**Kick-off: six-axis robot arm for pallet tending**

Builders of machine-tending cells want a floor-standing six-axis robot arm, with a gripper, to move tagged workpiece pallets between rack and machine. They fit it into their own cells and sell it on under their own guarantee, so they want standard faces and parts they can replace on site. We plan 400 a year.

**Performance**
- Payload 12 kg at the tool flange; reach 1,555 mm from the first axis to the wrist centre.
- Base turn at least 140° to each side.
- First three axes at 130°/s or faster, wrist axes at 200°/s or faster.
- Repeatability ±0.1 mm.

**Fitting into the cell**
- It stands on a pad that we supply and the customer welds to his platform: at most 360 × 380 mm.
- Robot, pad and gripper together under 250 kg, the rating of the customers' hoists.
- Tool flange to ISO 9409-1-50-4-M6.
- The customer's cabinet, behind the robot, has six 200 V servo drives and 24 V. Air comes at 6 bar in a 4 mm tube.

**Pallets**
- Up to 3 kg, hung by a flanged spigot. The edge is 42 mm thick, with two locating holes for 8 mm pins, 24 mm apart.
- The tag must be read at the gripper.
- A pallet must not drop when power or air fails.

**Environment**
- Machine shop with oil mist and chips; IP54.

**Cost and making**
- Factory cost aim: 9,000 dollars.
- We are a machine works with a jobbing foundry. Tooling for any one part must stay below about 4,000 dollars. Two fitters build each robot with a hoist and a small press.

**Design reasoning**

## What 12 kg at full reach asks of each joint

I put the load's centre 150 mm beyond the flange, since a real tool has length. Link masses are estimates: lower arm 33 kg, elbow 20, forearm 14, wrist 3.

The shoulder (J2) is worst with everything level: 9.81 × (12 × 1.65 + 33 × 0.35 + 20 × 0.8 + 14 × 1.2 + 3 × 1.4) = about 670 N m. The elbow (J3) needs about 220 N m by the same sum. J4 and J5 need about 31 N m with the wrist bent. The base axis (J1) lifts nothing, but swings about 100 kg m².

Repeatability decides the kind of reducer. A planetary gearhead with 3 arc minutes of play lets the tool wander 1.4 mm at 1,555 mm. So the three main axes get cycloidal reducers and the wrist gets strain wave units.

## Splitting the reach, and keeping the elbow's drive at the elbow

The shoulder stands 155 mm ahead of J1 and 465 mm up. The lower arm is 701 mm long between its axes, and the J4 line runs 140 mm above J3, with 685 mm to the wrist centre. A lower arm of 700 mm would leave the reach 0.8 mm short.

The alternative is to drive J3 from the shoulder through a parallel link. That takes 10.1 kg of motor and reducer off the elbow and saves J2 10.1 × 9.81 × 0.7 = 69 N m. It costs a link and its bearings, and a link cannot follow J3 through 215°. J2 manages without the saving, and without a balancer: its 7.7 N m motor through 121 to 1 gives 745 N m rated after losses. Its 16 N m brake needs to hold only 670 / 121 = 5.5 N m.

J3 has a 1 kW motor, also through 121 to 1, for 305 N m rated.

## A base with a hole through the middle

A J1 motor on the axis would be simplest, but the harness would then loop round the outside. At a radius of 150 mm it would have to pay out 0.42 m each way, among chips. Instead the motor stands 105 mm to the side. A 22-tooth pinion drives an 83-tooth gear on a hollow 32.5 to 1 reducer, and a fixed tube of 44 mm bore carries the harness up the centre.

The spur pair's 0.08 mm of play is divided by the reducer: 0.08 / 83 / 32.5 × 1,555 = 0.05 mm at full reach. Peak torque is 1,225 N m, which would bring the stretched arm to 148°/s in about 0.2 s.

## Iron up to the elbow, aluminium beyond

Each kilogram at the forearm costs J2 about 12 N m, so elbow, forearm and wrist are A356 aluminium. Mass near the shoulder costs little and stiffness there counts most, so turret and lower arm are ductile iron. An aluminium arm of the same section would bend about 2.4 times as much. The base is grey iron.

The arm is a hollow box with 8 mm walls, about 114 mm wide at its waist. J2's whole peak of 1,960 N m would stress it to roughly 25 MPa there.

The castings, nine kinds in all, are sand cast. At 400 a year, permanent moulds break the tooling limit, and welded boxes would need the same milling after more labour. Casting asks for draft, about 3 mm of stock on milled faces, and openings that support the cores. Those openings then serve as cable mouths and service windows.

The cost aim also decides the drives: J1 and J2 each have a 2 kW motor of the same type, J5 and J6 each a 200 W motor of the same type. Both sides of the forearm take the same cover.

Shafts and the tool flange are turned from C45, and running seats are ground. Flat covers and brackets are laser-cut.

## A wrist without motors in it

Putting the J6 motor on the wrist saves a mitre pair, but its power and encoder leads must then flex through J5's 216°. Both motors therefore lie in the forearm and drive by belts. J5 goes straight to an 80 to 1 unit. J6 goes through a cross shaft and mitre gears to a 50 to 1 unit. Tilting J5 therefore turns the flange by up to 108 / 50 = 2.2°, which the controller must correct.

J4 uses a 400 W motor, a 24 to 36 tooth belt and a hollow 50 to 1 unit, so the wrist's wires pass through its middle.

Rated torques are 39, 34 and 16 N m for J4, J5 and J6. J6 allows 12 kg to hang 16 / (12 × 9.81) = 0.136 m off its line.

## Holding a pallet with the air off

The pallet hangs in a forked finger. A guided cylinder of 25 mm bore pulls a jaw against its edge, and two pins enter its holes by 6 mm. The jaw opens 8 mm from the clamped edge, which leaves the pins 2 mm clear.

The valve shuts the gripper when it is off. A check valve keeps the pressure, and a 100 N spring keeps the pins in after that. The valve and tag reader sit in a bought box on the elbow, with the read head on the gripper.

## Cables that twist, and cables that bend

In J1 the harness lies in a 21 mm sleeve inside a clear bore of 38 mm, and twists 160° over 330 mm, or 485° a metre. Only the data pairs are screened, as torsion cables; the other leads are loose fine-stranded wires.

Two 26 mm conduits, one for the robot and one for the tool, run through the open mouths of the lower arm. Their loops at shoulder and elbow flex on an estimated 45 to 58 mm radius, where 90 mm is usual. Larger loops would stand further into the cell, but before release longer conduits and moved clips must bring them to 90 mm. The clips sit where a key reaches.

## Stops for a runaway axis

J1, J2 and J3 have polyurethane buffers, met 2 to 3° past the working range. Dowels take the shear of the bolted blocks. A full-speed J1 hit carries ½ × 100 × 2.58² = about 330 J, more than its 30 × 20 mm buffer takes unharmed. J2 and J3 load their smaller buffers about as hard for their size, so a buffer is renewed after such a hit. What a crushed buffer leaves over falls on the metal behind it, and I have not shown that this holds. Before release all three axes need wider and thicker buffers, with larger blocks and lugs to carry and meet them, worked out and tested together to stop the arm at full speed with 12 kg; they cost some range, of which J1 has 20° a side to spare. J4, J5 and J6 have no stops and rely on the controller's limits; the customer must confirm that these guard the harness, or stops must be added.

## Building upwards on an open stand

The base stands on a frame open below, from where the J1 screws are driven. The turret comes down with its reducer fitted, then the motors, the arm, the elbow, the J4 drive as one bench-built unit, the forearm and the wrist. Harnesses are drawn in before their clips close.

The wrist's harness is separate and unplugs under the elbow cover. Notches or pin holes on neighbouring links reset each axis after a motor change. The two encoder cells can be changed one at a time.

## Check against the brief

- Payload 12 kg: not yet shown. Static torque passes on estimated masses, with the load's centre on J6's line, 150 mm beyond the flange; J2 needs 670 of 745 N m, and J5 31 of 34. Weigh the links and work out the moving load before release.
- Reach 1,555 mm: met; 155 + 701 + √(140² + 685²) = 1,555.2 mm.
- Base turn: met, ±160° for ±140°.
- Speeds: met on J3 (148 of 130°/s) and the wrist (at least 225 of 200°/s). Not shown on J1 and J2: their 2 kW at 7.7 N m means 2,480 rpm, or 121 and 123°/s. Their motor must be proven at 2,660 rpm or changed. The full-load cycle is to be tested for motor heat.
- Repeatability ±0.1 mm: to be tested.
- Pad: met, 324 × 340 of 360 × 380 mm.
- Mass: met, 216 of 250 kg with pad and gripper.
- Flange, 200 V, 24 V and air: met by four M6 on a 50 mm circle, the motors, brakes and 4 mm inlet. The encoders also need 5 V and matching drives; the customer is still to be asked.
- Pallet edge, pins and tag reading: provided for; reading distance to be tested. The head faces away from a held pallet; it must move, unless the customer agrees to reading before gripping.
- Pallet held without power or air: provided for by valve, check valve and spring; to be tested.
- IP54: to be tested. Several covers rely on a film of sealant instead of a gasket.
- Cost: not costed. Sand castings, repeated motor types and repeated covers serve it.
- Tooling limit: not costed. Sand patterns and drilling jigs serve it.
- Replacement on site: to be tried; the J1 reducer needs the robot off its pad.
- Two fitters, hoist and small press: press forces to be worked out.
- Weak spots: the unproven speed of J1 and J2, the read head's place, the tight conduit loops, the stop buffers and the metal behind them, and the wrist axes without stops. The model still has the smaller buffers, blocks and lugs.

design.py (build123d, millimetres) builds the pieces and their assembly, and ends with product, the parts list, where each made piece names the folder of its shop programs. Part 1 of 5:

FILE: design.py
"""Six-axis floor robot, 12 kg payload, 1,555 mm reach, with a pallet gripper and its valve box."""

import math
from collections import namedtuple
from functools import cache

from build123d import *


# ---------------------------------------------------------------- axes and pose
SHOULDER_X, SHOULDER_Z = 155, 465  # J2 from the middle of the foot
ARM_L = 701  # J2 to J3
ELBOW_RISE = 140  # J3 to the J4 line
FOREARM_L = 685  # J3 to the wrist centre, along J4
FLANGE_X = 105  # wrist centre to the tool face
J2_POSE, J3_POSE, J5_POSE = -150, 240, 90  # J2 is -90 upright; J3 is 180 with the forearm square to the arm
RANGES = {"J1": (-160, 160), "J2": (-165, 15), "J3": (45, 260), "J4": (-180, 180), "J5": (-108, 108), "J6": (-360, 360)}
SHOULDER, WRIST_AT = (SHOULDER_X, SHOULDER_Z), (FOREARM_L, 0)

# ---------------------------------------------------------------- shop standards
DRAFT, STOCK, LEAD = 1.5, 3, 0.5  # draft and machining stock of castings; lead-in of seats
FIT, PILOT_FIT = 0.03, 0.08  # clearance off small and large pilots
GRIP = 0.01  # the turning ring of a bearing is so tight on its seat, and a ring that slides in iron or steel has as much play
GASKET_T, GASKET_GAP = 1, 0.8  # flat gaskets, free and squeezed
MARK, SMALL_MARK, ZERO_PIN, ZERO_PIN_R = (28, 8), (12, 5), 8, 120  # the notches by which the axes are zeroed, and the pin holes of J2
Thread = namedtuple("Thread", "pitch drill clear head key spot")  # ISO 4762 screws, class 12.9, fitted with thread locker, and their holes
METRIC = {3: Thread(0.5, 2.5, 3.4, 5.5, 2.5, 6.5), 4: Thread(0.7, 3.3, 4.5, 7, 3, 8), 5: Thread(0.8, 4.2, 5.5, 8.5, 4, 10), 6: Thread(1, 5, 6.6, 10, 5, 11),
          8: Thread(1.25, 6.8, 9, 13, 6, 15), 10: Thread(1.5, 8.5, 11, 16, 8, 18), 16: Thread(2, 14, 18, 24, 14, 32)}
WASHER = {4: (4.3, 9, 0.8), 5: (5.3, 10, 1)}  # ISO 7089

# ---------------------------------------------------------------- reducers: the flange stands on z = 0 and the output looks up
Reducer = namedtuple("Reducer", "od flange pcd n m body pilot depth out_z out_d out_pcd out_n out_m shaft bore ratio")
R1 = Reducer(222, 22, 204, 8, 10, 182, 182, 12, 60, 150, 120, 9, 10, 76, 54, 32.5)  # hollow cycloidal, size 50C
R2 = Reducer(222, 20, 204, 16, 8, 188, 188, 14, 50, 160, 124, 12, 10, 35, 0, 121)  # cycloidal, size 80E
R3 = Reducer(159, 18, 147, 16, 6, 135, 135, 14, 45, 114, 84, 9, 10, 30, 0, 121)  # cycloidal, size 42N
R4 = Reducer(115, 9, 102, 12, 4, 90, 90, 27.5, 21, 76, 57, 12, 4, 35, 29, 50)  # hollow strain wave, size 25
R5 = Reducer(93, 9, 83, 8, 4, 72, 56, 11, 35, 60, 44, 8, 5, 14, 0, 80)  # strain wave, size 20; its input shaft has a bearing in the rear boss and one in the output
R6 = Reducer(79, 8, 71, 6, 4, 63, 48, 20, 34, 52, 42, 8, 4, 14, 0, 50)  # strain wave, size 17, built alike
SPIGOT = 3  # each output enters its link so far
R1_INPUT_D, R1_INPUT_Z, R1_INPUT_PCD = 100, 26, 86
R4_INPUT_D, R4_INPUT_Z, R4_INPUT_PCD = 42, 33.5, 35.5

# ---------------------------------------------------------------- servo motors: the flange lies on z = 0 and the shaft looks up
Motor = namedtuple("Motor", "square flange stator brake encoder cap pilot pilot_h pcd m shaft shaft_l key key_out")
BIG = Motor(130, 12, 140, 40, 28, 96, 110, 6, 145, 8, 22, 55, 6, 2.5)  # 2 kW
MID = Motor(80, 8, 105, 30, 25, 70, 70, 3, 90, 6, 19, 35, 6, 2.5)  # 1 kW
ROLL = Motor(60, 7, 78, 27, 20, 52, 50, 3, 70, 5, 14, 30, 5, 2)  # 400 W
SMALL = ROLL._replace(stator=53)  # 200 W
DRAW_BOLT_L = 60  # it draws the input gear of J2 or J3 onto the shoulder of its motor's shaft
DRAW_SEAL = {8: (8.7, 13, 1), 6: (6.7, 10, 1)}  # a bonded seal under its head, tightened to 18 or 7 N m, keeps the grease out of the keyway

# ---------------------------------------------------------------- base
FOOT, FOOT_T, ANCHOR_PITCH, ANCHOR_SEAT = 320, 28, 260, 26
SOLE, SOLE_T = (324, 340), 20
BASE_H, BASE_R, BASE_FOOT_R, BASE_WALL = 204, 123, 150, 12
PAD_W, PAD_Y, PAD_H = 144, 156, 128  # the flat pads on both sides
BOX_X, BOX_W, BOX_H = -207, 172, 152  # the connector box
DECK_Z = 130  # underside of the deck that carries the reducer
FLOOR_D, FLOOR_RECESS = 270, 8  # the bottom cover
SOCKET_Y, SOCKET_Z, SIGNAL_L, POWER_L = 32, 80, 73, 93  # connector housings of size 10B and 16B
HATCH_Y, HATCH_Z, HATCH = 151, 78, (124, 84)  # the battery cover
GREASE_WAY, GREASE_Y, GREASE_Z = (-10.5, 41), 127, 142  # J1 is greased from under its reducer, and vents above it
PLATE_T, PANEL_T, BRACKET_T = 3, 6, 6  # covers, connector plate and cable brackets

# ---------------------------------------------------------------- turret
TURRET_Z, TURRET_R, TURRET_TOP = 206, 124, 276
J1_SEAT, MOTOR_PAD_Z = 212, 290
MODULE, PINION_TEETH, GEAR_TEETH, BACKLASH = 2, 22, 83, 0.04
MOTOR1_Y = MODULE * (PINION_TEETH + GEAR_TEETH) / 2
GEAR_Z, GEAR_W, GEAR_BEARING_Z, GEAR_FLOAT = 235, 16, 255, 1  # the reducer locates the gear, so its bearing floats under the seat's floor
PINION_Z, PINION_W, PINION_L = 234, 18, 48
PINION_WASHER = (9, 28, 3)  # hardened, since it spans the pinion's bore under the screw's whole preload
TUBE_D, TUBE_BORE, TUBE_TOP, TUBE_PCD = 50, 44, 282, 64
TUBE_TIP = 46.5  # the tube's lead-in ends so wide, and so does the rim of its grommet, which passes the lip seal ahead of it
PIPE_D, PIPE_BORE, PIPE_COLLAR, PIPE_SINK, PIPE_H, PIPE_GRIP = 60, 54, 66, 12, 96, 0.06  # the stand pipe turns with the turret and roofs the cable tube
DOG_R, DOG_Z, DOG_W = 183, (224, 248), 28
RING_R, J2_SEAT, MOTOR2_Y = 111, -40, 25
EYE_RISE = 138

# ---------------------------------------------------------------- stops: each buffer is met square on, a little past the end of the range
Buffer = namedtuple("Buffer", "d h m stud r overrun")  # r from the axis; overrun in degrees
BUFFER1, BUFFER2 = Buffer(30, 20, 8, 8, 161, 2), Buffer(30, 15, 8, 8, 132, 3)
BUFFER3 = Buffer(20, 10, 6, 10, 101, 3)
STOP_H, STOP_GRIP = 48, 35
STOP_DOWEL, STOP_DOWEL_SINK = (10, 30), 16  # two dowels take the shear of each block, and its screws the tipping
STOP_DOWEL_SLIP = 0.03  # they are pressed into the casting, and the block is reamed so much over, to slip onto both
STOP1, STOP1_X, STOP1_Z, STOP1_POST = (54, 120, 89), -171, 162, -7
STOP1_PITCH, STOP1_PINS = (30, 94), [(0, -28), (0, 28)]
STOP2, STOP2_BUFFER = (42, 46, STOP_H), (0, 34)
STOP2_FACES = {-1: -54, 1: 212}  # the radii on which the front and rear buffers end
STOP2_HOLES, STOP2_PINS = [(-11, 4), (11, 4)], [(-11, -14), (11, -14)]
DOG2_R, DOG2_L, DOG2_Z = (115, 145), 50, -29  # the two J2 dogs on the back of the lower arm
DOG3, DOG3_Y, DOG3_Z, BUFFER3_Z = (22, 24), 14, -24, -13  # the J3 dog at the arm's other end carries both its buffers
LUG3_Y, LUG3_R, LUG3_TOP = -85, (90, 113), 112  # the elbow's two lugs

# ---------------------------------------------------------------- lower arm: x runs from J2 to J3, z away from the reducers
ARM_Y = J2_SEAT - R2.out_z + SPIGOT
ARM_HUBS = (100, 80)
ARM_ROWS = [(100, 75, 35), (170, 64, 32), (280, 58, 29), (400, 56, 28), (500, 58, 29), (600, 66, 33)]  # x, half width, chamfer
ARM_BACK, ARM_PLATE, ARM_CREASE, ARM_DEPTH, ARM_WALL = 3, 24, 72, 104, 8
ARM_MOUTHS, ARM_PADS, ARM_PAD_H = (92, 560), (165, 462), 3
ARM_PAD_RECESS = (20, 44)  # the core follows each pad, so that the wall stays even
ARM_CLIP_X, ARM_CLIP_Y, ARM_POST_L = (82, 626), 37, 40  # in each open mouth two conduit clips stand on posts, clear of the hub's screw heads
ARM_SPACER = (6.4, 12, 10)  # at the elbow the robot's conduit is clipped lower, so that the tool's swings over it

# ---------------------------------------------------------------- elbow: the origin is on J3, x runs along the forearm
ELBOW_HALF, ELBOW_TOP, ELBOW_FRONT, ELBOW_RING, ELBOW_WALL = 76, 256, 150, 88, 8
J3_SEAT, MOTOR3_Y = ARM_Y - SPIGOT + R3.out_z, 10
RAIL_X, RAIL_Y, RAIL_Z = (26, 124), 45, 264
INLET, OUTLET = (45, 216), (45, 160)  # where the conduit enters and the J3 leads leave
COVER_L, COVER_Z = 62, (114, 252)
COVER_SCREWS = [(y, z) for y in (-65, 65) for z in (126, 210)]
CASE, CASE_X, CASE_WALL, CASE_LID = (190, 140, 106), 83, 3, 46  # the valve box
CASE_INLET, CASE_OUTLET = (70, 294), (-28, 292)
CASE_EXHAUST = (120, 312)  # the valve's exhaust is piped through the far wall to a silencer

# ---------------------------------------------------------------- J4 and forearm: the origin is on the J4 line above J3
NOSE_PLATE, NOSE_X, NOSE_R, NOSE_PAD, ZERO_PLATE_X = 164, 225, 62, 68, 208
NOSE_SCREWS = [(s * y, z) for s in (-1, 1) for y, z in ((63, 100), (63, 44), (63, -30), (26, -65))]
NOSE_DOWELS, NOSE_SLOT = [(-63, 72), (63, 72)], (8, 6)  # one dowel locates the J4 housing, and the other clocks it in a slot
J4_SEAT, J4_BEARING_X = 158, 197
# The J4 bearing is shrunk into its aluminium housing, which grips it up to 70 C, and pressed onto its shaft; its C4 clearance allows for both
J4_SHRINK, J4_GRIP = 0.05, 0.015
J4_SHIM = (46, 75, 0.5)  # bore, outside, mean thickness; it is picked to the measured gap, within 0.02, so that the reducer puts no thrust on the bearing
J4_PLATE_X, J4_POSTS, J4_TIE = 95, [(y, z) for y in (-42, 42) for z in (52, 84)], (17, 0)
ROOT_X, ROOT_T, ROOT_R, ROOT_PILOT, NECK_R = 243, 14, 60, 76, 42
ROOT_PITCH, ROOT_DOWEL, J4_MARK_R = (46, 92), (50, 0), 55
LINER_D, LINER_BORE, LINER_PCD = 27, 23, 38
BODY_X, BODY_HALF, BODY_R, TIP_X = 360, 56, 70, 690
FORK_X, FORK_HALF = 606, 42
LID_X, LID, LID_Z, LID_T = 464, (168, 84), 68.5, 4
LID_SCREWS = [(LID_X + x, y) for x in (-70, 0, 70) for y in (-35, 35)]
SIDE_DEPTH, SIDE_SKIRT, SIDE_CHAMFER, SIDE_WALL, SIDE_SEAT = 40, 21, 19, 4, 14
SIDE_SCREWS = [(x, z) for x in (408, 506, TIP_X) for z in (-62, 62)] + [(BODY_X + 8, -27), (BODY_X + 8, 27), (TIP_X + 62, 0)]
MOTOR_PLATE_T, MOTOR_SLOTS = 5, (82, 48)
TIE_BAR = (383, 12)
CAP_BORE, CAP_PCD, CAP_T, CAP_FLOAT = 80, 90, 5, 0.3  # the cap centres on its bearing before it is tightened
WAVE_SPRING, WAVE_H, WAVE_FREE, WAVES = (47.6, 51.6, 0.5), 2, 3.2, 4  # the J5 bearing floats in the steel cap against 60 N
TOP_CLIPS, TOP_CLIP_Z = [(580, 20), (TIP_X - 14, 49.5)], 70.5
BAND_X, BAND_W, BAND_T = 596, 7.6, 1.6  # the white tie round the forearm and its conduit

# ---------------------------------------------------------------- belts, round-tooth 5 mm
Belt = namedtuple("Belt", "teeth driven driver centres")
BELT4, BELT5, BELT6 = Belt(58, 36, 24, 69.3), Belt(80, 20, 20, 150), Belt(110, 20, 20, 225)
BELT_PITCH, BELT_W, BELT_BACK, BELT_LAND = 5, 9, 1.17, 0.57
BELT_TOOTH = [(0.58, 1.94), (1.07, 1.61), (1.44, 0.97), (1.8, 0)]
GROOVE_DEPTH, GROOVE_R, GROOVE_FLANK, GROOVE_TIP = 2.16, 1.56, 7, 0.48  # HTD 5M: depth, floor radius, flank angle and tip radius
PULLEY_HUB, PULLEY_FACE, PULLEY_Y = 7, 11, 69
DRIVEN_Y, DRIVEN_W = 77, 12  # the driven pulleys have no flanges, so that the belts slide on and off
MOTOR5_X, MOTOR6_X = FOREARM_L - BELT5.centres, FOREARM_L - BELT6.centres

# ---------------------------------------------------------------- wrist: the origin is the wrist centre, x runs to the flange
WRIST_R, WRIST_FAR, WRIST_BORE, WRIST_NOSE_R, J6_SEAT = 38, 40, 56, 40, 56
J5_SEAT = -BODY_HALF - R5.flange
WRIST_FLOOR, TRUNNION_PCD, TRUNNION_END = -22, 66, 63
MITRE_MODULE, MITRE_TEETH, MITRE_FACE, MITRE_BACK, MITRE_SCREW, MITRE_SHIM = 1.5, 20, 7, 30, 24, 2
CROSS_SHAFT = (11, DRIVEN_Y + DRIVEN_W)
STUB = namedtuple("Stub", "shaft key key_out key_l")(10, 3, 1.2, 10)  # the wrist's shaft ends, with DIN 6885 keys
WRIST_PORTS = [("-X", -36.5, (0, 0)), ("+Z", 29.5, (28, 0))]  # grease goes in behind the mitre gears and out before them
TOOL_D, TOOL_PCD, TOOL_RECESS = 63, 50, 31.5  # ISO 9409-1-50-4-M6

# ---------------------------------------------------------------- gripper: z runs toward its finger
# A pallet of up to 3 kg hangs by its flanged spigot in the finger's fork; the jaw clamps its edge, 42 thick, and two pins enter its holes
STEM_PLATE, BAR_X, BAR_T, BAR_Z, BAR_W = 8, 166, 16, (-42, 40), 44
STEM_D, STEM_NECK, STEM_FILLET, STEM_CONE = 38, 16, 3, (126, 134, 26)  # the cone runs from, to, and ends on a diameter
STEM_FOOT, FOOT_PCD, FOOT_DOWEL = 8, 28, (4, 8)  # the stem's foot is let into the bar, drawn down by four screws and clocked by a dowel
RAM_X, RAM_Z, RAM_SCREW_Y, RAM_STROKE = (146, 188), (40, 95), 16, 10
FINGER_X, FINGER_TIP, FINGER_T = 152, 180, 4
JAW_X, JAW_T, JAW_Z = 206, 6, (56, 120)
JAW_PIN, JAW_PIN_HEAD, JAW_PINS = (6, 14), (8, 6), [(-12, 112), (12, 112)]  # shank and head; a lock nut draws each head onto the jaw
GUIDE_D, GUIDE_L, GUIDES = 8, 43, [(-7.5, 88), (7.5, 88)]  # the cylinder's guide rods take the jaw's moment

# ---------------------------------------------------------------- bearings and lip seals: bore, outside, width
GEAR_BEARING, J4_BEARING, J5_BEARING, CROSS_BEARING = (60, 78, 10), (80, 100, 10), (40, 52, 7), (10, 26, 8)
CORD, RING_DEPTH = 2, 1.6  # O-rings are squeezed by a fifth
TUBE_SEAL, J2_SEAL, J3_SEAL, J4_SEAL, CROSS_SEAL = (50, 72, 8), (35, 52, 7), (30, 47, 7), (90, 105, 10), (10, 22, 7)
SnapRing = namedtuple("SnapRing", "seat groove slot t width")
BORE_RING, SHAFT_RING = SnapRing(100, 102.2, 2.7, 2.5, 3.4), SnapRing(80, 78.2, 2.2, 2, 2.8)  # BR 100 and WR 80: without lugs, so each meets one ring of the thin bearing


# ================================================================ features
# A side is the way that a face looks; places on it are (y, z), (x, z) or (x, y), and its level is the third coordinate.
SIDES = {"+X": Vector(1, 0, 0), "-X": Vector(-1, 0, 0), "+Y": Vector(0, 1, 0), "-Y": Vector(0, -1, 0), "+Z": Vector(0, 0, 1), "-Z": Vector(0, 0, -1)}
UP, DOWN = (Align.CENTER, Align.CENTER, Align.MIN), (Align.CENTER, Align.CENTER, Align.MAX)
Flat = namedtuple("Flat", "name side level at size stock", defaults=[STOCK])  # an open face
Pocket = namedtuple("Pocket", "name side level at size r depth band turn", defaults=[0, 0])  # band: the stock round a cored window; turn: degrees about its middle
Seat = namedtuple("Seat", "name side level at d depth cored fit", defaults=[0, False])  # a bore; a fit has a lead-in
Holes = namedtuple("Holes", "name side level places d depth kind pitch", defaults=["drill", 0])  # drill, spot, ream or tap
BackFace = namedtuple("BackFace", "name side level at inner outer width")  # the far face of a flange, or of a bore if inner is 0
Slanted = namedtuple("Slanted", "frame holes")  # holes in a face that is square to no axis


def point(side, level, at=(0, 0)):
    u, v = at
    return Vector({"X": (level, u, v), "Y": (u, level, v), "Z": (u, v, level)}[side[1]])


def on(side, level, at=(0, 0)):
    """The place on a face, with z pointing out of it."""
    return Plane(point(side, level, at), x_dir=(0, 1, 0) if side[1] == "X" else (1, 0, 0), z_dir=SIDES[side]).location


def polar(r, angle, at=(0, 0)):
    return at[0] + r * math.cos(math.radians(angle)), at[1] + r * math.sin(math.radians(angle))


def beside(r, angle, offset, at=(0, 0)):
    """The place r along a radius and offset across it, anticlockwise."""
    return polar(offset, angle + 90, polar(r, angle, at))


def ring(pcd, n, at=(0, 0), start=None):
    """A bolt circle; an even one straddles its first axis."""
    start = (0 if n % 2 else 180 / n) if start is None else start
    return [polar(pcd / 2, start + 360 * k / n, at) for k in range(n)]


def corners(size, at=(0, 0)):
    return [(at[0] + a * size[0] / 2, at[1] + b * size[1] / 2) for a, b in ((-1, -1), (1, -1), (1, 1), (-1, 1))]


def tapped(name, side, level, places, m, depth, pitch=0):
    return Holes(name, side, level, places, m, depth, "tap", pitch or METRIC[m].pitch)


def zero_mark(joint, side, level, r, angle, depth=6, at=(0, 0), size=MARK):
    """A notch from r outward. At the joint's zero a gauge blade enters it and its mate on the next link."""
    return Pocket(f"{joint} zero mark", side, level, polar(r + size[0] / 2, angle, at), size, size[1] / 2 - 0.5, depth, turn=angle)


def tap_drill(holes):
    coarse = METRIC.get(holes.d)
    return coarse.drill if coarse and coarse.pitch == holes.pitch else holes.d - holes.pitch


def ream_drill(holes):
    return round(holes.d - 0.2, 1)


def outline(points):
    """A face through (u, v), or (u, v, corner radius)."""
    with BuildSketch() as sketch:
        flat = [p[:2] for p in points]
        turning = sum(a[0] * b[1] - a[1] * b[0] for a, b in zip(flat, flat[1:] + flat[:1]))
        Polygon(*(flat if turning > 0 else flat[::-1]), align=None)
        for u, v, r in (p for p in points if len(p) == 3):
            fillet(sketch.vertices().sort_by_distance((u, v, 0))[0], r)
    return sketch.sketch


def rounded(size, r, at=(0, 0)):
    if 2 * r == size[1]:
        with BuildSketch() as slot, Locations(at):
            SlotOverall(*size)
        return slot.sketch
    return outline([(*p, r) for p in corners(size, at)])


def turned(profile):
    """A body of revolution about z through (diameter, z), or (diameter, z, corner radius)."""
    with BuildPart() as body:
        revolve(Plane.XZ * outline([(p[0] / 2, *p[1:]) for p in profile]), Axis.Z)
    return body.part


def drawn(face, axis, start, end, draft=DRAFT, edge=0):
    """An outline drawn along an axis with draft, its far edge rounded."""
    plane = {"X": Plane.YZ.offset(start), "Y": Plane.XZ.offset(-start), "Z": Plane.XY.offset(start)}[axis]
    way = SIDES[("+" if end > start else "-") + axis]
    with BuildPart() as body:
        extrude(plane * face, abs(end - start), dir=way)
        if draft:
            add(body.solid().draft(body.faces().sort_by(Axis((0, 0, 0), way))[1:-1], Plane(plane.origin, z_dir=way), draft), mode=Mode.REPLACE)
        if edge:
            fillet(body.faces().sort_by(Axis((0, 0, 0), way))[-1].edges(), edge)
    return body.part


def parted(face, axis, low, high, draft=DRAFT, edge=0):
    """An outline drawn both ways from a parting at 0."""
    return drawn(face, axis, 0, low, draft, edge) + drawn(face, axis, 0, high, draft, edge)


def cutter(cut):
    """What one machined feature takes away."""
    if isinstance(cut, (Flat, Pocket)):
        out = 1 if cut.side[0] == "+" else -1
        if isinstance(cut, Flat):
            return [drawn(outline(corners(cut.size, cut.at)), cut.side[1], cut.level, cut.level + out * (cut.stock + 1), 0)]
        return [drawn(Pos(*cut.at) * Rot(0, 0, cut.turn) * rounded(cut.size, cut.r), cut.side[1], cut.level, cut.level - out * cut.depth, 0)]
    if isinstance(cut, Slanted):
        return [cut.frame * hole for hole in cutter(cut.holes)]
    if isinstance(cut, BackFace):
        return [on(cut.side, cut.level, cut.at) * turned([(cut.inner, 0), (cut.outer, 0), (cut.outer, -cut.width), (cut.inner, -cut.width)])]
    if isinstance(cut, Seat):
        mouth = [(cut.d + 2 * LEAD, 0), (cut.d, -LEAD)] if cut.fit else [(cut.d, 0)]
        return [on(cut.side, cut.level, cut.at) * turned([(0, 0), *mouth, (cut.d, -cut.depth), (0, -cut.depth)])]
    floor = [(0, -cut.depth)]
    if cut.kind in ("tap", "ream"):
        pilot, deep = (tap_drill(cut), cut.depth + 2 * cut.pitch) if cut.kind == "tap" else (ream_drill(cut), cut.depth + 1)
        floor = [(pilot, -cut.depth), (pilot, -deep), (0, -deep - pilot / 2 * math.tan(math.radians(20)))]
    hole = turned([(0, 0), (cut.d, 0), (cut.d, -cut.depth), *floor])
    return [on(cut.side, cut.level, at) * hole for at in cut.places]


def machine(cuts):
    """Takes the features from the part that is being built, one after another."""
    for cut in cuts:
        add(cutter(cut), mode=Mode.SUBTRACT)


# ================================================================ castings: a body with its stock, less a core, less the machined features
J1_FACE = J1_SEAT - R1.out_z
PLATE_SCREWS = [(y, z) for y in (-73, 73) for z in (22, SOCKET_Z, 136)]
HATCH_SCREWS = corners((HATCH[0] - 12, HATCH[1] - 12), (0, HATCH_Z))
HATCH_WINDOW = (HATCH[0] - 20, HATCH[1] - 20)
FLOOR_SCREWS = ring(FLOOR_D - 14, 4)
BASE_POST, BASE_EARTH, DECK_RING = (-80, 20), (-45, -64), 98
ANCHORS = corners((ANCHOR_PITCH, ANCHOR_PITCH))
J1_INLET = (GREASE_WAY[0], GREASE_Z)
BASE_DOWELS, BASE_FIXTURE = corners((200, 290)), ring(196, 4)


@cache
def base_body():
    with BuildPart() as body:
        add(turned([(0, 10), (2 * BASE_FOOT_R + 6, 10), (2 * BASE_R + 2, 178, 200), (2 * BASE_R, BASE_H + STOCK), (0, BASE_H + STOCK)]))
        add(drawn(rounded((PAD_W + 4, 2 * PAD_Y), 10), "Z", 10, PAD_H, edge=6))
        add(drawn(rounded((FOOT, FOOT + 2), 14), "Z", -STOCK, FOOT_T, edge=3))
        add(drawn(outline([(BOX_X - 5.5, -BOX_W / 2, 5), (-60, -BOX_W / 2, 5), (-60, BOX_W / 2, 5), (BOX_X - 5.5, BOX_W / 2, 5)]), "Z", -STOCK, BOX_H, 1.1))
        fillet(body.edges().filter_by(Axis.X).group_by(Axis.Z)[-1], 1.5)
        add(drawn(rounded((STOP1[0] + 6, STOP1[1] + 6), 8, (STOP1_X, 0)), "Z", BOX_H - 4, STOP1_Z + STOCK, 3))
        fillet(body.edges(Select.NEW), 3)
        add(turned([(0, J1_FACE + 6), (220, J1_FACE + 6, 4), (224, BASE_H + STOCK), (0, BASE_H + STOCK)]), mode=Mode.SUBTRACT)  # the reducer's well
    return body.part


@cache
def base_core():
    with BuildPart() as core:
        add(turned([(0, -40), (238, -40), (242, -STOCK), (240, 24), (2 * (BASE_FOOT_R - BASE_WALL), 24, 6), (242, DECK_Z - STOCK, 10), (0, DECK_Z - STOCK)]))
        add(drawn(rounded((PAD_W - 2 * BASE_WALL, 2 * (PAD_Y - BASE_WALL - 3)), 10), "Z", 26, PAD_H - BASE_WALL, edge=6))
        add(drawn(rounded((BOX_W - 2 * BASE_WALL, 112), 10, (0, 69)), "X", BOX_X + 16, -60))
        add(drawn(rounded((124, 112), 10, (0, SOCKET_Z)), "X", BOX_X - 45, -135))
    return core.part


def fixture_holes(level, places, depth):
    """They hold the casting on the mill's table, and are shut afterwards by set screws with sealant."""
    return [Holes("Fixture holes", "+Z", level, places, METRIC[10].drill, depth), tapped("Plug threads", "+Z", level, places, 10, 16)]


BASE_JIG = [Holes("Dowel holes", "+Z", FOOT_T, BASE_DOWELS, 8, FOOT_T + 5, "ream"), *fixture_holes(J1_FACE + 6, BASE_FIXTURE, 36),
            Holes("Drain of the well", "+Y", 131, [(0, J1_FACE + 6)], 6, 19)]
BASE_CUTS = [
    Flat("Mounting face", "-Z", 0, (-27, 0), (FOOT + 60, FOOT + 6)),
    Seat("Bottom cover recess", "-Z", 0, (0, 0), FLOOR_D + 2, FLOOR_RECESS, 236),
    Seat("Deck underside", "-Z", DECK_Z - STOCK - 1, (0, 0), 182, STOCK + 1),
    Seat("Cable tube lead-in", "-Z", DECK_Z, (0, 0), TUBE_D, 5, TUBE_D - 2, True),
    tapped("Bottom cover screws", "-Z", FLOOR_RECESS, FLOOR_SCREWS, 4, 9),
    tapped("Cable tube screws", "-Z", DECK_Z, ring(TUBE_PCD, 4), 4, 10),
    tapped("Clip post", "-Z", DECK_Z, [BASE_POST], 6, 12),
    tapped("Earth screw", "-Z", DECK_Z, [BASE_EARTH], 5, 13),
    Holes("Anchor holes", "-Z", 0, ANCHORS, METRIC[16].clear, FOOT_T - 1),
    Flat("Rim", "+Z", BASE_H, (0, 0), (2 * BASE_R + 6, 2 * BASE_R + 6)),
    zero_mark("J1", "+Z", BASE_H, BASE_R - 5, 0),
    Pocket("Stop pad", "+Z", STOP1_Z + STOCK, (STOP1_X, 0), (STOP1[0] + 18, STOP1[1] + 18), 11, STOCK),
    tapped("Stop screws", "+Z", STOP1_Z, corners(STOP1_PITCH, (STOP1_X, 0)), 10, 17.5),
    Holes("Stop dowels", "+Z", STOP1_Z, [(STOP1_X + x, y) for x, y in STOP1_PINS], STOP_DOWEL[0], STOP_DOWEL_SINK, "ream"),
    Seat("Well floor", "+Z", J1_FACE + 6, (0, 0), 210, STOCK),
    Seat("Well", "+Z", BASE_H, (0, 0), R1.od + 6, BASE_H - J1_FACE - SPIGOT, 208),
    Seat("J1 output seat", "+Z", J1_FACE + SPIGOT, (0, 0), R1.out_d, SPIGOT, fit=True),
    Seat("Cable tube bore", "+Z", J1_FACE, (0, 0), TUBE_D, J1_FACE - DECK_Z + 1, fit=True),
    Seat("O-ring recess", "+Z", J1_FACE, (0, 0), DECK_RING + 2 * CORD, RING_DEPTH, TUBE_D - 2),
    Holes("Grease way", "+Z", J1_FACE, [GREASE_WAY], 6, J1_FACE - GREASE_Z),
    Holes("J1 output screws", "+Z", J1_FACE, ring(R1.out_pcd, R1.out_n), 11, J1_FACE - DECK_Z + 1),
    Holes("Anchor spot faces", "+Z", FOOT_T, ANCHORS, METRIC[16].spot, FOOT_T - ANCHOR_SEAT, "spot"),
    Flat("Connector face", "-X", BOX_X, (0, BOX_H / 2), (BOX_W + 6, BOX_H + 6), 6),
    tapped("Connector plate screws", "-X", BOX_X, PLATE_SCREWS, 5, 11),
    Pocket("Battery cover face", "+Y", PAD_Y, (0, HATCH_Z), (HATCH[0] + 2, HATCH[1] + 2), 7, PAD_Y - HATCH_Y, 24),
    Pocket("Battery window", "+Y", PAD_Y, (0, HATCH_Z), HATCH_WINDOW, 11, 20),
    tapped("Battery cover screws", "+Y", HATCH_Y, HATCH_SCREWS, 4, 8),
    Holes("Grease inlet face", "+Y", GREASE_Y + 6, [J1_INLET], 16, 6, "spot"),
    Holes("Grease gallery", "+Y", GREASE_Y, [J1_INLET], 9, GREASE_Y - GREASE_WAY[1] + 3),
    tapped("Grease inlet", "+Y", GREASE_Y, [J1_INLET], 10, 11, 1),
]


def make_base():
    with BuildPart() as base:
        add(base_body())
        add(base_core(), mode=Mode.SUBTRACT)
        machine(BASE_JIG + BASE_CUTS)
    return base.part


def by_stop2(sense, places):
    """Places under the front (-1) or rear (1) J2 stop: u runs outward from its middle, and v toward its buffer."""
    return [beside(BUFFER2.r + u, STOP2_FACES[sense], sense * (BUFFER2.h + STOP2[1] / 2 - v), SHOULDER) for u, v in places]


MAST_SCREWS, STAY_SCREWS = [(-72, -12), (-46, -12)], [(-58, -52), (-58, -32)]
J1_OUTLET, J2_PORTS = (-10, -52), ring(152, 2, SHOULDER, 90)
EYE = (SHOULDER_X, SHOULDER_Z + EYE_RISE)


@cache
def turret_body():
    low = TURRET_Z - STOCK
    neck = [(36, 262), (112, 262), (112, 298, 30), (176, 330, 30), (215, 400), (60, 480), (36, 400, 150)]
    ear = corners((STOP2[0] + 30, STOP2[1] + 4), (-15, -2))
    lug = [(EYE[0] - 26, EYE[1] - 42), (EYE[0] + 26, EYE[1] - 42), (EYE[0] + 15, EYE[1] + 17, 16), (EYE[0] - 15, EYE[1] + 17, 16)]
    with BuildPart() as body:
        add(turned([(0, low - 4), (2 * TURRET_R, low - 4), (2 * TURRET_R, TURRET_TOP, 7), (0, TURRET_TOP + 6)]))
        add(Pos(0, MOTOR1_Y) * turned([(0, 211), (68, 213, 5), (68, 270), (0, 270)]))  # round the pinion
        add(parted(rounded((140, 34), 5, (0, MOTOR_PAD_Z - 11)), "Y", -20, 175, 1.1, 1.5))  # motor pad
        add(parted(rounded((138, 32), 6, (-19, MOTOR_PAD_Z - 11.5)), "Y", -68, 30, 1.1, 3))  # bracket pad
        add(parted(rounded((DOG_R - 100, DOG_Z[1] - DOG_Z[0]), 4, (DOG_R / 2 + 50, sum(DOG_Z) / 2)), "Y", -DOG_W / 2, DOG_W / 2, edge=2))
        add(parted(outline([(100, 236), (144, 236), (144, 272, 20), (100, 300)]), "Y", -9, 9, edge=3))  # the dog's gusset
        add(parted(outline(neck), "Y", -35, 21, edge=6))
        add(drawn(outline([(-84, 268), (72, 268), (14, 350), (-28, 340)]), "X", 60, 90, 0) & parted(outline(corners((16, 120), (75, 320))), "Y", -90, 90))  # rib across the neck
        add(parted(Pos(*SHOULDER) * Face(Wire.make_circle(RING_R + 1)), "Y", J2_SEAT - STOCK, MOTOR2_Y + STOCK, edge=3))
        for sense in STOP2_FACES:
            add(parted(outline([(*at, 6) for at in by_stop2(sense, ear)]), "Y", J2_SEAT - STOCK + 0.5, 6, edge=2))
        add(parted(outline(lug), "Y", -11, 11, edge=3))
        add(drawn(outline([(-140, low), (0, low - 3), (140, low), (140, low - 9), (-140, low - 9)]), "X", -140, 140, 0), mode=Mode.SUBTRACT)  # draft of the underside
        add(on("-Y", J2_SEAT - STOCK, SHOULDER) * turned([(0, 0), (166, 0), (162, -42, 4), (0, -42)]), mode=Mode.SUBTRACT)  # J2 gear room
    return body.part


@cache
def turret_core():
    return turned([(0, 160), (172, 163), (170, GEAR_BEARING_Z - 4, 4), (0, GEAR_BEARING_Z - 4)])


TURRET_JIG = fixture_holes(TURRET_TOP + 3, ring(R1.pcd, 3, start=30), 82)
TURRET_CUTS = [
    Flat("Skirt", "-Z", TURRET_Z, (0, 0), (2 * TURRET_R + 4, 2 * TURRET_R + 4), 6),
    zero_mark("J1", "-Z", TURRET_Z, BASE_R - 5, 0),
    Seat("J1 flange seat", "-Z", TURRET_Z, (0, 0), R1.od + 4, J1_SEAT - TURRET_Z, 166),
    Seat("J1 gear room roof", "-Z", GEAR_BEARING_Z - 5, (0, 0), 160, 4),
    Seat("J1 gear room", "-Z", J1_SEAT, (0, 0), 176, GEAR_BEARING_Z - 1 - J1_SEAT, 158),
    Seat("J1 pilot", "-Z", J1_SEAT, (0, 0), R1.pilot, R1.depth + 1, 174, True),
    Seat("Stand pipe bore", "-Z", GEAR_BEARING_Z - 1, (0, 0), PIPE_D, 44, fit=True),
    Seat("Gear bearing seat", "-Z", GEAR_BEARING_Z - 1, (0, 0), GEAR_BEARING[1] + GRIP, GEAR_BEARING[2] + 1 + GEAR_FLOAT, PIPE_D - 2, True),
    Seat("Tube seal seat", "-Z", GEAR_BEARING_Z + GEAR_BEARING[2] + GEAR_FLOAT, (0, 0), TUBE_SEAL[1], TUBE_SEAL[2] + 2 - GEAR_FLOAT, PIPE_D - 2, True),
    BackFace("Stand pipe face", "-Z", MOTOR_PAD_Z, (0, 0), 0, PIPE_COLLAR + 2, 6),
    tapped("J1 case screws", "-Z", J1_SEAT, ring(R1.pcd, R1.n), R1.m, 21),
    *(Pocket("Stop face", "-Y", J2_SEAT - STOCK, *by_stop2(sense, [(-12, -2)]), (74, 58), 11, STOCK, turn=angle) for sense, angle in STOP2_FACES.items()),
    Seat("J2 flange seat", "-Y", J2_SEAT - STOCK, SHOULDER, R2.od + 4, STOCK, 160),
    Seat("J2 gear room floor", "-Y", -2, SHOULDER, 152, 7),
    Seat("J2 gear room", "-Y", J2_SEAT, SHOULDER, 172, 45, 150),
    Seat("J2 pilot", "-Y", J2_SEAT, SHOULDER, R2.pilot, R2.depth + 1, 170, True),
    Seat("J2 input way", "-Y", 5, SHOULDER, 44, 24),
    Seat("J2 seal seat", "-Y", 5, SHOULDER, J2_SEAL[1], J2_SEAL[2] + 1, 42, True),
    tapped("J2 case screws", "-Y", J2_SEAT, ring(R2.pcd, R2.n, SHOULDER), R2.m, 18),
    tapped("J2 stop screws", "-Y", J2_SEAT, by_stop2(-1, STOP2_HOLES) + by_stop2(1, STOP2_HOLES), 10, 17.5),
    Holes("J2 stop dowels", "-Y", J2_SEAT, by_stop2(-1, STOP2_PINS) + by_stop2(1, STOP2_PINS), STOP_DOWEL[0], STOP_DOWEL_SINK, "ream"),
    Holes("Lifting eye", "-Y", -12, [EYE], 14, 24),
    Holes("J2 zero pin hole", "-Y", -12, [polar(ZERO_PIN_R, 90, SHOULDER)], ZERO_PIN, 24, "ream"),
    Flat("J2 motor face", "+Y", MOTOR2_Y, SHOULDER, (R2.od + 6, R2.od + 6)),
    Seat("J2 motor pilot", "+Y", MOTOR2_Y, SHOULDER, BIG.pilot, BIG.pilot_h + 1, 42, True),
    tapped("J2 motor screws", "+Y", MOTOR2_Y, ring(BIG.pcd, 4, SHOULDER), BIG.m, 15),
    tapped("J2 grease ports", "+Y", MOTOR2_Y, J2_PORTS, 10, 23, 1),
    Pocket("Motor pad", "+Z", MOTOR_PAD_Z + 7, (-7, 112), (146, 146), 9, 7),
    Pocket("Bracket pad", "+Z", MOTOR_PAD_Z + 7, (-39, -10), (116, 130), 11, 7),
    Seat("J1 motor pilot", "+Z", MOTOR_PAD_Z, (0, MOTOR1_Y), BIG.pilot, BIG.pilot_h + RING_DEPTH, fit=True),
    Seat("Pinion pocket", "+Z", MOTOR_PAD_Z - 7, (0, MOTOR1_Y), 54, 61),
    tapped("J1 motor screws", "+Z", MOTOR_PAD_Z, ring(BIG.pcd, 4, (0, MOTOR1_Y)), BIG.m, 16),
    tapped("Bracket screws", "+Z", MOTOR_PAD_Z, MAST_SCREWS + STAY_SCREWS, 6, 12),
    Holes("J1 grease way", "+Z", MOTOR_PAD_Z, [J1_OUTLET], 9, 38),
    tapped("J1 grease outlet", "+Z", MOTOR_PAD_Z, [J1_OUTLET], 10, 11, 1),
]


def make_turret():
    with BuildPart() as turret:
        add(turret_body())
        add(turret_core(), mode=Mode.SUBTRACT)
        machine(TURRET_JIG + TURRET_CUTS)
    return turret.part


def arm_plan(z, inset, chamfer=0):
    """The arm's waisted outline at a depth, drawn in by inset and by a share of its chamfer."""
    angles = (70, 100)  # where the flanks leave the hubs
    r0, r1 = (r - inset - chamfer * row[2] for r, row in zip(ARM_HUBS, (ARM_ROWS[0], ARM_ROWS[-1])))
    flank = [polar(r0, angles[0]), *((x, half - inset - chamfer * c) for x, half, c in ARM_ROWS), polar(r1, angles[1], (ARM_L, 0))]
    with BuildSketch(Plane.XY.offset(z)) as plan:
        with BuildLine():
            sides = [Spline([(x, s * y) for x, y in flank], tangents=[polar(1, s * (a - 90)) for a in angles]) for s in (1, -1)]
            ThreePointArc(sides[0] @ 0, (-r0, 0), sides[1] @ 0)
            ThreePointArc(sides[0] @ 1, (ARM_L + r1, 0), sides[1] @ 1)
        make_face()
    return plan.sketch


def j2_dog(sense):
    """Its face lies on the radius that meets the front (-1) or rear (1) buffer."""
    angle = STOP2_FACES[sense] + RANGES["J2"][sense < 0] - sense * BUFFER2.overrun
    return outline([(*beside(r, angle, -sense * back), 4) for r, back in ((DOG2_R[0], 0), (DOG2_R[1], 0), (DOG2_R[1], DOG2_L), (DOG2_R[0], DOG2_L))])


ARM_POSTS = [(x, s * ARM_CLIP_Y) for x in ARM_CLIP_X for s in (-1, 1)]
DOG3_X = ARM_L - BUFFER3.r
DOG3_FACES = {"-Y": DOG3_Y - DOG3[1] / 2, "+Y": DOG3_Y + DOG3[1] / 2}


@cache
def arm_body():
    with BuildPart() as body:
        loft([arm_plan(ARM_BACK, -1), arm_plan(ARM_CREASE, 1), arm_plan(ARM_DEPTH, 0, 1)], ruled=True)
        fillet(body.edges().filter_by(lambda e: min(v.Z for v in e.vertices()) > ARM_CREASE - 1 and abs((e @ 0).Z - (e @ 1).Z) < 1), 8)
        for x in ARM_PADS:
            add(drawn(rounded((32, 64), 15, (x, 0)), "Z", ARM_DEPTH - 7, ARM_DEPTH + ARM_PAD_H, 3, 2))
        for x, r in zip((0, ARM_L), ARM_HUBS):
            add(Pos(x, 0) * turned([(0, -STOCK), (2 * r - 14, -STOCK), (2 * r - 8, ARM_BACK + 1), (0, ARM_BACK + 1)]))
        for at in ARM_POSTS[:2]:  # reliefs for the fixture's screws
            add(Pos(*at) * turned([(0, -STOCK), (16, -STOCK), (15, ARM_BACK + 5), (0, ARM_BACK + 5)]), mode=Mode.SUBTRACT)
        add(drawn(outline([(592, 56), (650, 62), (620, 92, 5)]), "Z", ARM_BACK, 20, edge=2))  # clamping lug
        for sense in STOP2_FACES:
            add([drawn(j2_dog(sense), "Z", ARM_BACK, z, edge=1.5) for z in (DOG2_Z, 20)])
        add(drawn(rounded((DOG3[0], DOG3[1] + 2 * STOCK), 2, (DOG3_X, DOG3_Y)), "Z", ARM_BACK, DOG3_Z))
    return body.part


@cache
def arm_core():
    near, far = ARM_MOUTHS
    roof, top = ARM_DEPTH - ARM_WALL, ARM_DEPTH + 4
    with BuildPart() as core:
        loft([arm_plan(ARM_BACK + ARM_WALL, ARM_WALL - 1), arm_plan(ARM_CREASE - 4, ARM_WALL + 1), arm_plan(roof, 4, 1)], ruled=True)
        fillet(core.edges().filter_by(lambda e: abs((e @ 0).Z - (e @ 1).Z) < 1), 5)
        for x in ARM_PADS:
            add(drawn(rounded(ARM_PAD_RECESS, 8, (x, 0)), "Z", roof - 1, roof + ARM_PAD_H, 10, 2))
        for x0, x1, ramp in ((-150, 98, 40), (ARM_L + 150, 606, -40)):  # hub plates
            add(drawn(outline([(x0, 0), (x1 + ramp, 0), (x1, ARM_PLATE, 10), (x0, ARM_PLATE)]), "Y", -120, 120, 0), mode=Mode.SUBTRACT)
        with BuildSketch(Plane.XZ) as scoops:  # the two mouths, which are also the core's prints
            for end, foot, middle, lip in ((-130, -40, (44, 48), near + 2), (ARM_L + 110, ARM_L + 40, (640, 54), far - 4)):
                with BuildLine():
                    ThreePointArc((foot, ARM_PLATE), middle, (lip, top))
                    Polyline((lip, top), (end, top), (end, ARM_PLATE), (foot, ARM_PLATE))
                make_face()
        extrude(scoops.sketch, 120, both=True)
    return core.part


ARM_SCREWS = ring(R2.out_pcd, R2.out_n), ring(R3.out_pcd, R3.out_n, (ARM_L, 0))
ARM_SEAT = ARM_PLATE - 2
ARM_FIXTURE = [tapped("Clip posts", "+Z", ARM_PLATE, ARM_POSTS, 6, ARM_PLATE)]  # they first hold the casting, close by each hub
ARM_CUTS = [
    Seat("J2 hub", "-Z", -STOCK, (0, 0), 2 * ARM_HUBS[0], STOCK),
    Seat("J3 hub", "-Z", -STOCK, (ARM_L, 0), 2 * ARM_HUBS[1] - 6, STOCK),
    Seat("J2 output seat", "-Z", 0, (0, 0), R2.out_d, SPIGOT, fit=True),
    Seat("J3 output seat", "-Z", 0, (ARM_L, 0), R3.out_d, SPIGOT, fit=True),
    *(Pocket("J3 buffer face", "-Z", DOG3_Z, (DOG3_X, y + 12 * SIDES[side].Y), (DOG3[0] + 24, 24), 11, -DOG3_Z - 2) for side, y in DOG3_FACES.items()),
    zero_mark("J3", "-Z", 0, ARM_HUBS[1] - 8, 0, 8, (ARM_L, 0)),
    Holes("Spot faces", "+Z", ARM_SEAT + 3, ARM_SCREWS[0] + ARM_SCREWS[1], METRIC[10].spot, 3, "spot"),
]
ARM_JIG = [
    Holes("Output screws", "-Z", SPIGOT, ARM_SCREWS[0] + ARM_SCREWS[1], METRIC[10].clear, ARM_SEAT),
    Holes("J2 zero pin hole", "-Z", ARM_BACK, [(ZERO_PIN_R, 0)], ZERO_PIN, 16, "ream"),
    tapped("J3 buffer threads", "+Y", DOG3_FACES["+Y"], [(DOG3_X, BUFFER3_Z)], BUFFER3.m, DOG3[1] + 2),
]


def make_lower_arm():
    with BuildPart() as arm:
        add(arm_body())
        add(arm_core(), mode=Mode.SUBTRACT)
        machine(ARM_FIXTURE + ARM_CUTS + ARM_JIG)
    return arm.part


J3_PORTS = ring(102, 2, start=90)
ELBOW_FIXTURE = [ring(R3.pcd, R3.n)[k] for k in (1, 7, 12)]  # three of the case's holes go through, to hold the casting on the mill
RAIL_SCREWS = [(x, s * RAIL_Y) for x in RAIL_X for s in (-1, 1)]


def elbow_dishes(grow=0):
    """The two dished flanks, in which the J3 reducer and its motor stand."""
    dishes = (("-Y", J3_SEAT - STOCK, 38, 24), ("+Y", MOTOR3_Y + STOCK, 72, 22))
    cones = (((0, 0), ELBOW_RING + 4 + grow, 1), ((86, -38), 32 + grow, 0.7))  # the second blunts the chin's edge
    return [on(side, level, at) * turned([(0, -grow), (2 * r, -grow, 3), (2 * (r + share * flare), high), (0, high)]) for side, level, high, flare in dishes for at, r, share in cones]

def elbow_lugs():
    """The lugs that the J3 buffers meet. Their faces start 2 proud at the parting, which the draft takes back."""
    rear, front = (end - 270 + s * BUFFER3.overrun for end, s in zip(RANGES["J3"], (-1, 1)))
    ahead, behind = BUFFER3.h - DOG3_FACES["-Y"] - 2, 2 - BUFFER3.h - DOG3_FACES["+Y"]
    inner, outer = LUG3_R
    with BuildPart() as lugs:
        add(drawn(outline([beside(70, front, ahead), (*beside(outer, front, ahead), 4), (*beside(outer, front, ahead + 36), 8), beside(70, front, ahead + 36)]), "Y", 0, LUG3_Y))
        add(drawn(outline([beside(70, rear, behind), beside(outer, rear, behind), (-45, LUG3_TOP), (24, LUG3_TOP, 8), (24, 70)]), "Y", 0, LUG3_Y))
        add(on("-Y", J3_SEAT - STOCK) * turned([(0, 0), (2 * inner, 0), (2 * inner + 2, 38), (0, 38)]), mode=Mode.SUBTRACT)
    return lugs.part


@cache
def elbow_body():
    front = ELBOW_FRONT + STOCK + 2
    chin = (front, 40)
    tangent = math.degrees(math.atan2(chin[1], chin[0]) - math.acos(ELBOW_RING / math.hypot(*chin)))
    with BuildSketch() as side:
        with BuildLine():
            hub = ThreePointArc(polar(ELBOW_RING, 93.5), (-ELBOW_RING, 0), polar(ELBOW_RING, tangent))
            Polyline(hub @ 1, chin, (front, ELBOW_TOP), ((hub @ 0).X, ELBOW_TOP), hub @ 0)
        make_face()
    with BuildPart() as body:
        add(parted(side.sketch, "Y", -ELBOW_HALF, ELBOW_HALF))
        flanks = body.faces().filter_by(Plane.XZ).edges()
        fillet(flanks.group_by(Axis.Z)[-1], 14)
        fillet(body.faces().filter_by(Plane.XZ).edges().filter_by(lambda e: e.center().Z < 20), 12)
        add(elbow_dishes(), mode=Mode.SUBTRACT)
        add(elbow_lugs())
        for x in RAIL_X:
            add(parted(rounded((24, 19), 4, (x, RAIL_Z - 5)), "Y", -58, 58, edge=2))
        for side_name, at, d in (("-Y", INLET, 48), ("+Y", OUTLET, 32)):
            add(on(side_name, SIDES[side_name].Y * ELBOW_HALF, at) * turned([(0, -2), (d + 4, -2), (d, 4), (0, 4)]))
    return body.part


@cache
def elbow_core():
    half, roof = ELBOW_HALF - ELBOW_WALL, ELBOW_TOP - ELBOW_WALL
    with BuildPart() as core:
        add(parted(outline([(14, 20), (110, 2), (ELBOW_FRONT - 20, 24, 12), (ELBOW_FRONT - 20, roof, 12), (14, roof, 12)]), "Y", -half, half, edge=8))
        add(elbow_dishes(ELBOW_WALL), mode=Mode.SUBTRACT)
        add(on("+Y", -70) * turned([(0, 0), (164, 0), (164, 140), (0, 140)]), mode=Mode.SUBTRACT)
        add(parted(outline(corners((80, 152), (ELBOW_FRONT, ELBOW_RISE + 27)), ), "Y", -53, 53, edge=8))  # front opening
        add(parted(outline(corners((70, 116), (-5, 184))), "Y", -56, 56, edge=8))  # rear opening
    return core.part


ELBOW_CUTS = [
    Flat("Front face", "+X", ELBOW_FRONT, (0, 146), (2 * ELBOW_HALF + 4, 230), 5),
    tapped("J4 housing screws", "+X", ELBOW_FRONT, [(y, z + ELBOW_RISE) for y, z in NOSE_SCREWS], 6, 15),
    Holes("J4 housing dowels", "+X", ELBOW_FRONT, [(y, z + ELBOW_RISE) for y, z in NOSE_DOWELS], 6, 10, "ream"),
    Seat("J3 flange seat", "-Y", J3_SEAT - STOCK, (0, 0), 2 * ELBOW_RING + 2, STOCK),
    Seat("J3 gear room", "-Y", J3_SEAT, (0, 0), 122, 37),
    Seat("J3 pilot", "-Y", J3_SEAT, (0, 0), R3.pilot, R3.depth + 1, 120, True),
    Seat("J3 input way", "-Y", -8, (0, 0), 39, 22),
    Seat("J3 seal seat", "-Y", -8, (0, 0), J3_SEAL[1], J3_SEAL[2] + 1, 37, True),
    tapped("J3 case screws", "-Y", J3_SEAT, ring(R3.pcd, R3.n), R3.m, 15),
    Holes("Fixture holes", "-Y", J3_SEAT, ELBOW_FIXTURE, METRIC[R3.m].drill, MOTOR3_Y + STOCK - J3_SEAT + 0.5),
    zero_mark("J3", "-Y", LUG3_Y, LUG3_R[0] - 4, 90),
    Holes("Inlet face", "-Y", -ELBOW_HALF - 5, [INLET], 50, 3, "spot"),
    Seat("Inlet", "-Y", -ELBOW_HALF - 2, INLET, 30.5, 15),
    tapped("Inlet thread", "-Y", -ELBOW_HALF - 2, [INLET], 32, 13, 1.5),
    Seat("J3 motor face", "+Y", MOTOR3_Y + STOCK, (0, 0), 124, STOCK, 37),
    Seat("J3 motor pilot", "+Y", MOTOR3_Y, (0, 0), MID.pilot, MID.pilot_h + 1, 37, True),
    tapped("J3 motor screws", "+Y", MOTOR3_Y, ring(MID.pcd, 4), MID.m, 14),
    tapped("J3 grease ports", "+Y", MOTOR3_Y, J3_PORTS, 10, 21, 1),
    Holes("Outlet face", "+Y", ELBOW_HALF + 5, [OUTLET], 36, 3, "spot"),
    tapped("Outlet thread", "+Y", ELBOW_HALF + 2, [OUTLET], 20, 13, 1.5),
    Pocket("Rear face", "-X", -6, (0, 188), (2 * ELBOW_HALF + 24, 150), 11, 6, 36),
    Pocket("Rear face beside the lug", "-X", -6, (52, 112), (72, 24), 11, 6),
    tapped("Cover screws", "-X", 0, COVER_SCREWS, 5, 10),
    Flat("Load rails", "+Z", RAIL_Z, (sum(RAIL_X) / 2, 0), (130, 122), 5),
    tapped("Load rail screws", "+Z", RAIL_Z, RAIL_SCREWS, 5, 11),
]


def make_elbow_housing():
    with BuildPart() as elbow:
        add(elbow_body())
        add(elbow_core(), mode=Mode.SUBTRACT)
        machine(ELBOW_CUTS)
    return elbow.part


def cover_section(x, wall):
    """The elbow cover's outline at x; its roof falls toward the rear."""
    share = -x / COVER_L
    low, high, half = COVER_Z[0] + 3 * share + wall, COVER_Z[1] - 25 * share - 1.1 * wall, ELBOW_HALF - 1 - 3 * share - wall
    return Plane.YZ.offset(x) * rounded((2 * half, high - low), 13 - wall, (0, (low + high) / 2))


@cache
def elbow_cover_body():
    with BuildPart() as body:
        loft([cover_section(STOCK, 0), cover_section(-COVER_L, 0)])
        fillet(body.faces().sort_by(Axis.X)[0].edges(), 6)
    return body.part


@cache
def elbow_cover_core():
    with BuildPart() as core:
        loft([cover_section(STOCK, 4), cover_section(4 - COVER_L, 4)])
        fillet(core.faces().sort_by(Axis.X)[0].edges(), 3)
        for y, z in COVER_SCREWS:
            drop = 10 * (z < ELBOW_RISE)  # the lower bosses fill their corners
            add(drawn(rounded((30, 13 + 2 * drop), 6, (y + math.copysign(8.5, y), z - drop)), "X", STOCK, -COVER_L, -DRAFT), mode=Mode.SUBTRACT)
    return core.part


ELBOW_COVER_CUTS = [
    Flat("Joint face", "+X", 0, (0, sum(COVER_Z) / 2), (2 * ELBOW_HALF + 4, 146)),
    Holes("Screw holes", "+X", 0, COVER_SCREWS, METRIC[5].clear, 44),
    Holes("Counterbores", "-X", -COVER_L, COVER_SCREWS, METRIC[5].spot, COVER_L - 42, "spot"),
]


def make_elbow_cover():
    with BuildPart() as cover:
        add(elbow_cover_body())
        add(elbow_cover_core(), mode=Mode.SUBTRACT)
        machine(ELBOW_COVER_CUTS)
    return cover.part


@cache
def j4_housing_body():
    top = ELBOW_TOP - ELBOW_RISE - 1
    with BuildPart() as body:
        add(drawn(outline([(-ELBOW_HALF, -80, 66), (ELBOW_HALF, -80, 66), (ELBOW_HALF, top, 14), (-ELBOW_HALF, top, 14)]), "X", ELBOW_FRONT - STOCK, NOSE_PLATE, edge=3))
        add(on("+X", 0) * turned([(0, 155), (146, 155), (144, 180, 10), (2 * NOSE_R + 1, 198, 20), (2 * NOSE_R - 1, NOSE_X + STOCK), (0, NOSE_X + STOCK)]))
        add(drawn(rounded((18, 22), 4, (9 - NOSE_PAD, 0)), "X", NOSE_PLATE, NOSE_X + STOCK - 1))  # pad for the zero mark
        for y in (-24, 24):  # ribs up to the roof
            loft([Plane.YZ.offset(NOSE_PLATE - 2) * rounded((12, 60), 4, (y, 82)), Plane.YZ.offset(186) * rounded((9, 14), 4, (y, 60))])
    return body.part


@cache
def j4_housing_core():
    return on("+X", 0) * turned([(0, 132), (108, 132), (110, NOSE_PLATE, 3), (85, NOSE_PLATE, 3), (82, 242), (0, 242)])


J4_SHOULDER, J4_SEAL_X = J4_BEARING_X + J4_BEARING[2], NOSE_X - 1 - J4_SEAL[2]
J4_HOUSING_CUTS = [
    Flat("Joint face", "-X", ELBOW_FRONT, (0, 18), (2 * ELBOW_HALF + 4, 202)),
    Seat("Reducer flange seat", "-X", ELBOW_FRONT, (0, 0), R4.od + 1, J4_SEAT + R4.flange - ELBOW_FRONT, 80),
    tapped("Reducer screws", "-X", J4_SEAT + R4.flange, ring(R4.pcd, R4.n), R4.m, 9),
    tapped("Motor posts", "-X", ELBOW_FRONT, J4_POSTS, 5, 10),
    Holes("Dowel hole", "-X", ELBOW_FRONT, NOSE_DOWELS[:1], 6, 9, "ream"),
    Pocket("Dowel slot", "-X", ELBOW_FRONT, NOSE_DOWELS[1], NOSE_SLOT, NOSE_SLOT[1] / 2, 9),
    Holes("Screw holes", "-X", ELBOW_FRONT, NOSE_SCREWS, METRIC[6].clear, 14),
    Flat("Nose", "+X", NOSE_X, (0, 0), (2 * NOSE_R + 12,) * 2),
    Seat("Seal seat", "+X", NOSE_X, (0, 0), J4_SEAL[1], NOSE_X - J4_SEAL_X, 78, True),
    Seat("Bearing seat", "+X", J4_SEAL_X, (0, 0), J4_BEARING[1] - J4_SHRINK, J4_SEAL_X - J4_BEARING_X, 78, True),
    Seat("Reducer bore", "+X", J4_BEARING_X, (0, 0), R4.body, J4_BEARING_X - NOSE_PLATE - 1, 78, True),
    BackFace("Snap ring groove", "+X", J4_SHOULDER + BORE_RING.slot, (0, 0), 0, BORE_RING.groove, BORE_RING.slot),
    zero_mark("J4", "+X", NOSE_X, J4_MARK_R, 180),
    Holes("Counterbores", "+X", 204, NOSE_SCREWS, METRIC[6].spot, 42, "spot"),
]


def make_j4_housing():
    with BuildPart() as housing:
        add(j4_housing_body())
        add(j4_housing_core(), mode=Mode.SUBTRACT)
        machine(J4_HOUSING_CUTS)
    return housing.part


def forearm_side(inset=0):
    """The forearm's outline from the side: square behind, round at the wrist."""
    r = BODY_R - inset
    with BuildSketch() as side:
        with BuildLine():
            ThreePointArc((TIP_X, -r), (TIP_X + r, 0), (TIP_X, r))
            Polyline((TIP_X, r), (BODY_X + inset, r), (BODY_X + inset, -r), (TIP_X, -r))
        make_face()
        fillet(side.vertices().group_by(Axis.X)[0], max(14 - inset, 8))
    return side.sketch


@cache
def forearm_body():
    half = BODY_HALF + STOCK + 1.5
    with BuildPart() as body:
        add(drawn(forearm_side(-0.5), "Y", -half - 1, half + 1, 0))
        add(parted(outline(corners((500, 2 * half), (BODY_X + 249.6, 0))), "Z", -80, 80, 1.1), mode=Mode.INTERSECT)
        add(on("+X", ROOT_X) * Solid.make_cylinder(ROOT_R, 40, Plane.XY.offset(-10)) & parted(outline(corners((ROOT_T + 8, 140), (ROOT_X + ROOT_T / 2, 0))), "Z", -70, 70))
        add(on("+X", 0) * turned([(0, ROOT_X + 8), (2 * NECK_R + 4, ROOT_X + 8), (2 * NECK_R + 4, ROOT_X + ROOT_T + 5), (2 * NECK_R, ROOT_X + ROOT_T + 9, 6),
                                  (2 * NECK_R, BODY_X - 5, 8), (2 * NECK_R + 16, BODY_X + 3), (0, BODY_X + 3)]))
        add(parted(rounded((300, 2 * FORK_HALF), 14, (FORK_X + 150, 0)), "Z", -80, 80, -1.1), mode=Mode.SUBTRACT)
    return body.part


@cache
def forearm_core():
    with BuildPart() as core:
        add(parted(rounded((FORK_X - BODY_X - 22, 2 * BODY_HALF - 19), 12, ((FORK_X + BODY_X + 6) / 2, 0)), "Z", -61, 61, edge=9))
        add(on("+X", 0) * turned([(0, ROOT_X - 41), (2 * NECK_R - 16, ROOT_X - 40), (2 * NECK_R - 16, BODY_X + 30), (0, BODY_X + 30)]))
        add(parted(rounded((LID[0] - 26, LID[1] - 24), 12, (LID_X, 0)), "Z", -100, 100))
    return core.part


def motor_bay(name, side, x, lift):
    """The window through which a wrist motor and its plugs go in, and the threads of its plate."""
    level = SIDES[side].Y * BODY_HALF
    return [Pocket(name + " motor window", side, level, (x, lift), (70, 78), 5, 14), tapped(name + " plate screws", side, level, corners(MOTOR_SLOTS, (x, 0)), 4, 12)]


FOREARM_FLANK = ((BODY_X + TIP_X + BODY_R) / 2, 0), (TIP_X + BODY_R - BODY_X + 6, 2 * BODY_R + 6), 5
ROOT_SCREWS = corners(ROOT_PITCH)
# A long driver reaches the root screws through the fork and the rear wall; set screws with sealant shut the holes afterwards
FOREARM_JIG = [tapped("Driver holes", "+X", x, ROOT_SCREWS, 10, 20) for x in (FORK_X + 2, BODY_X + 16)]
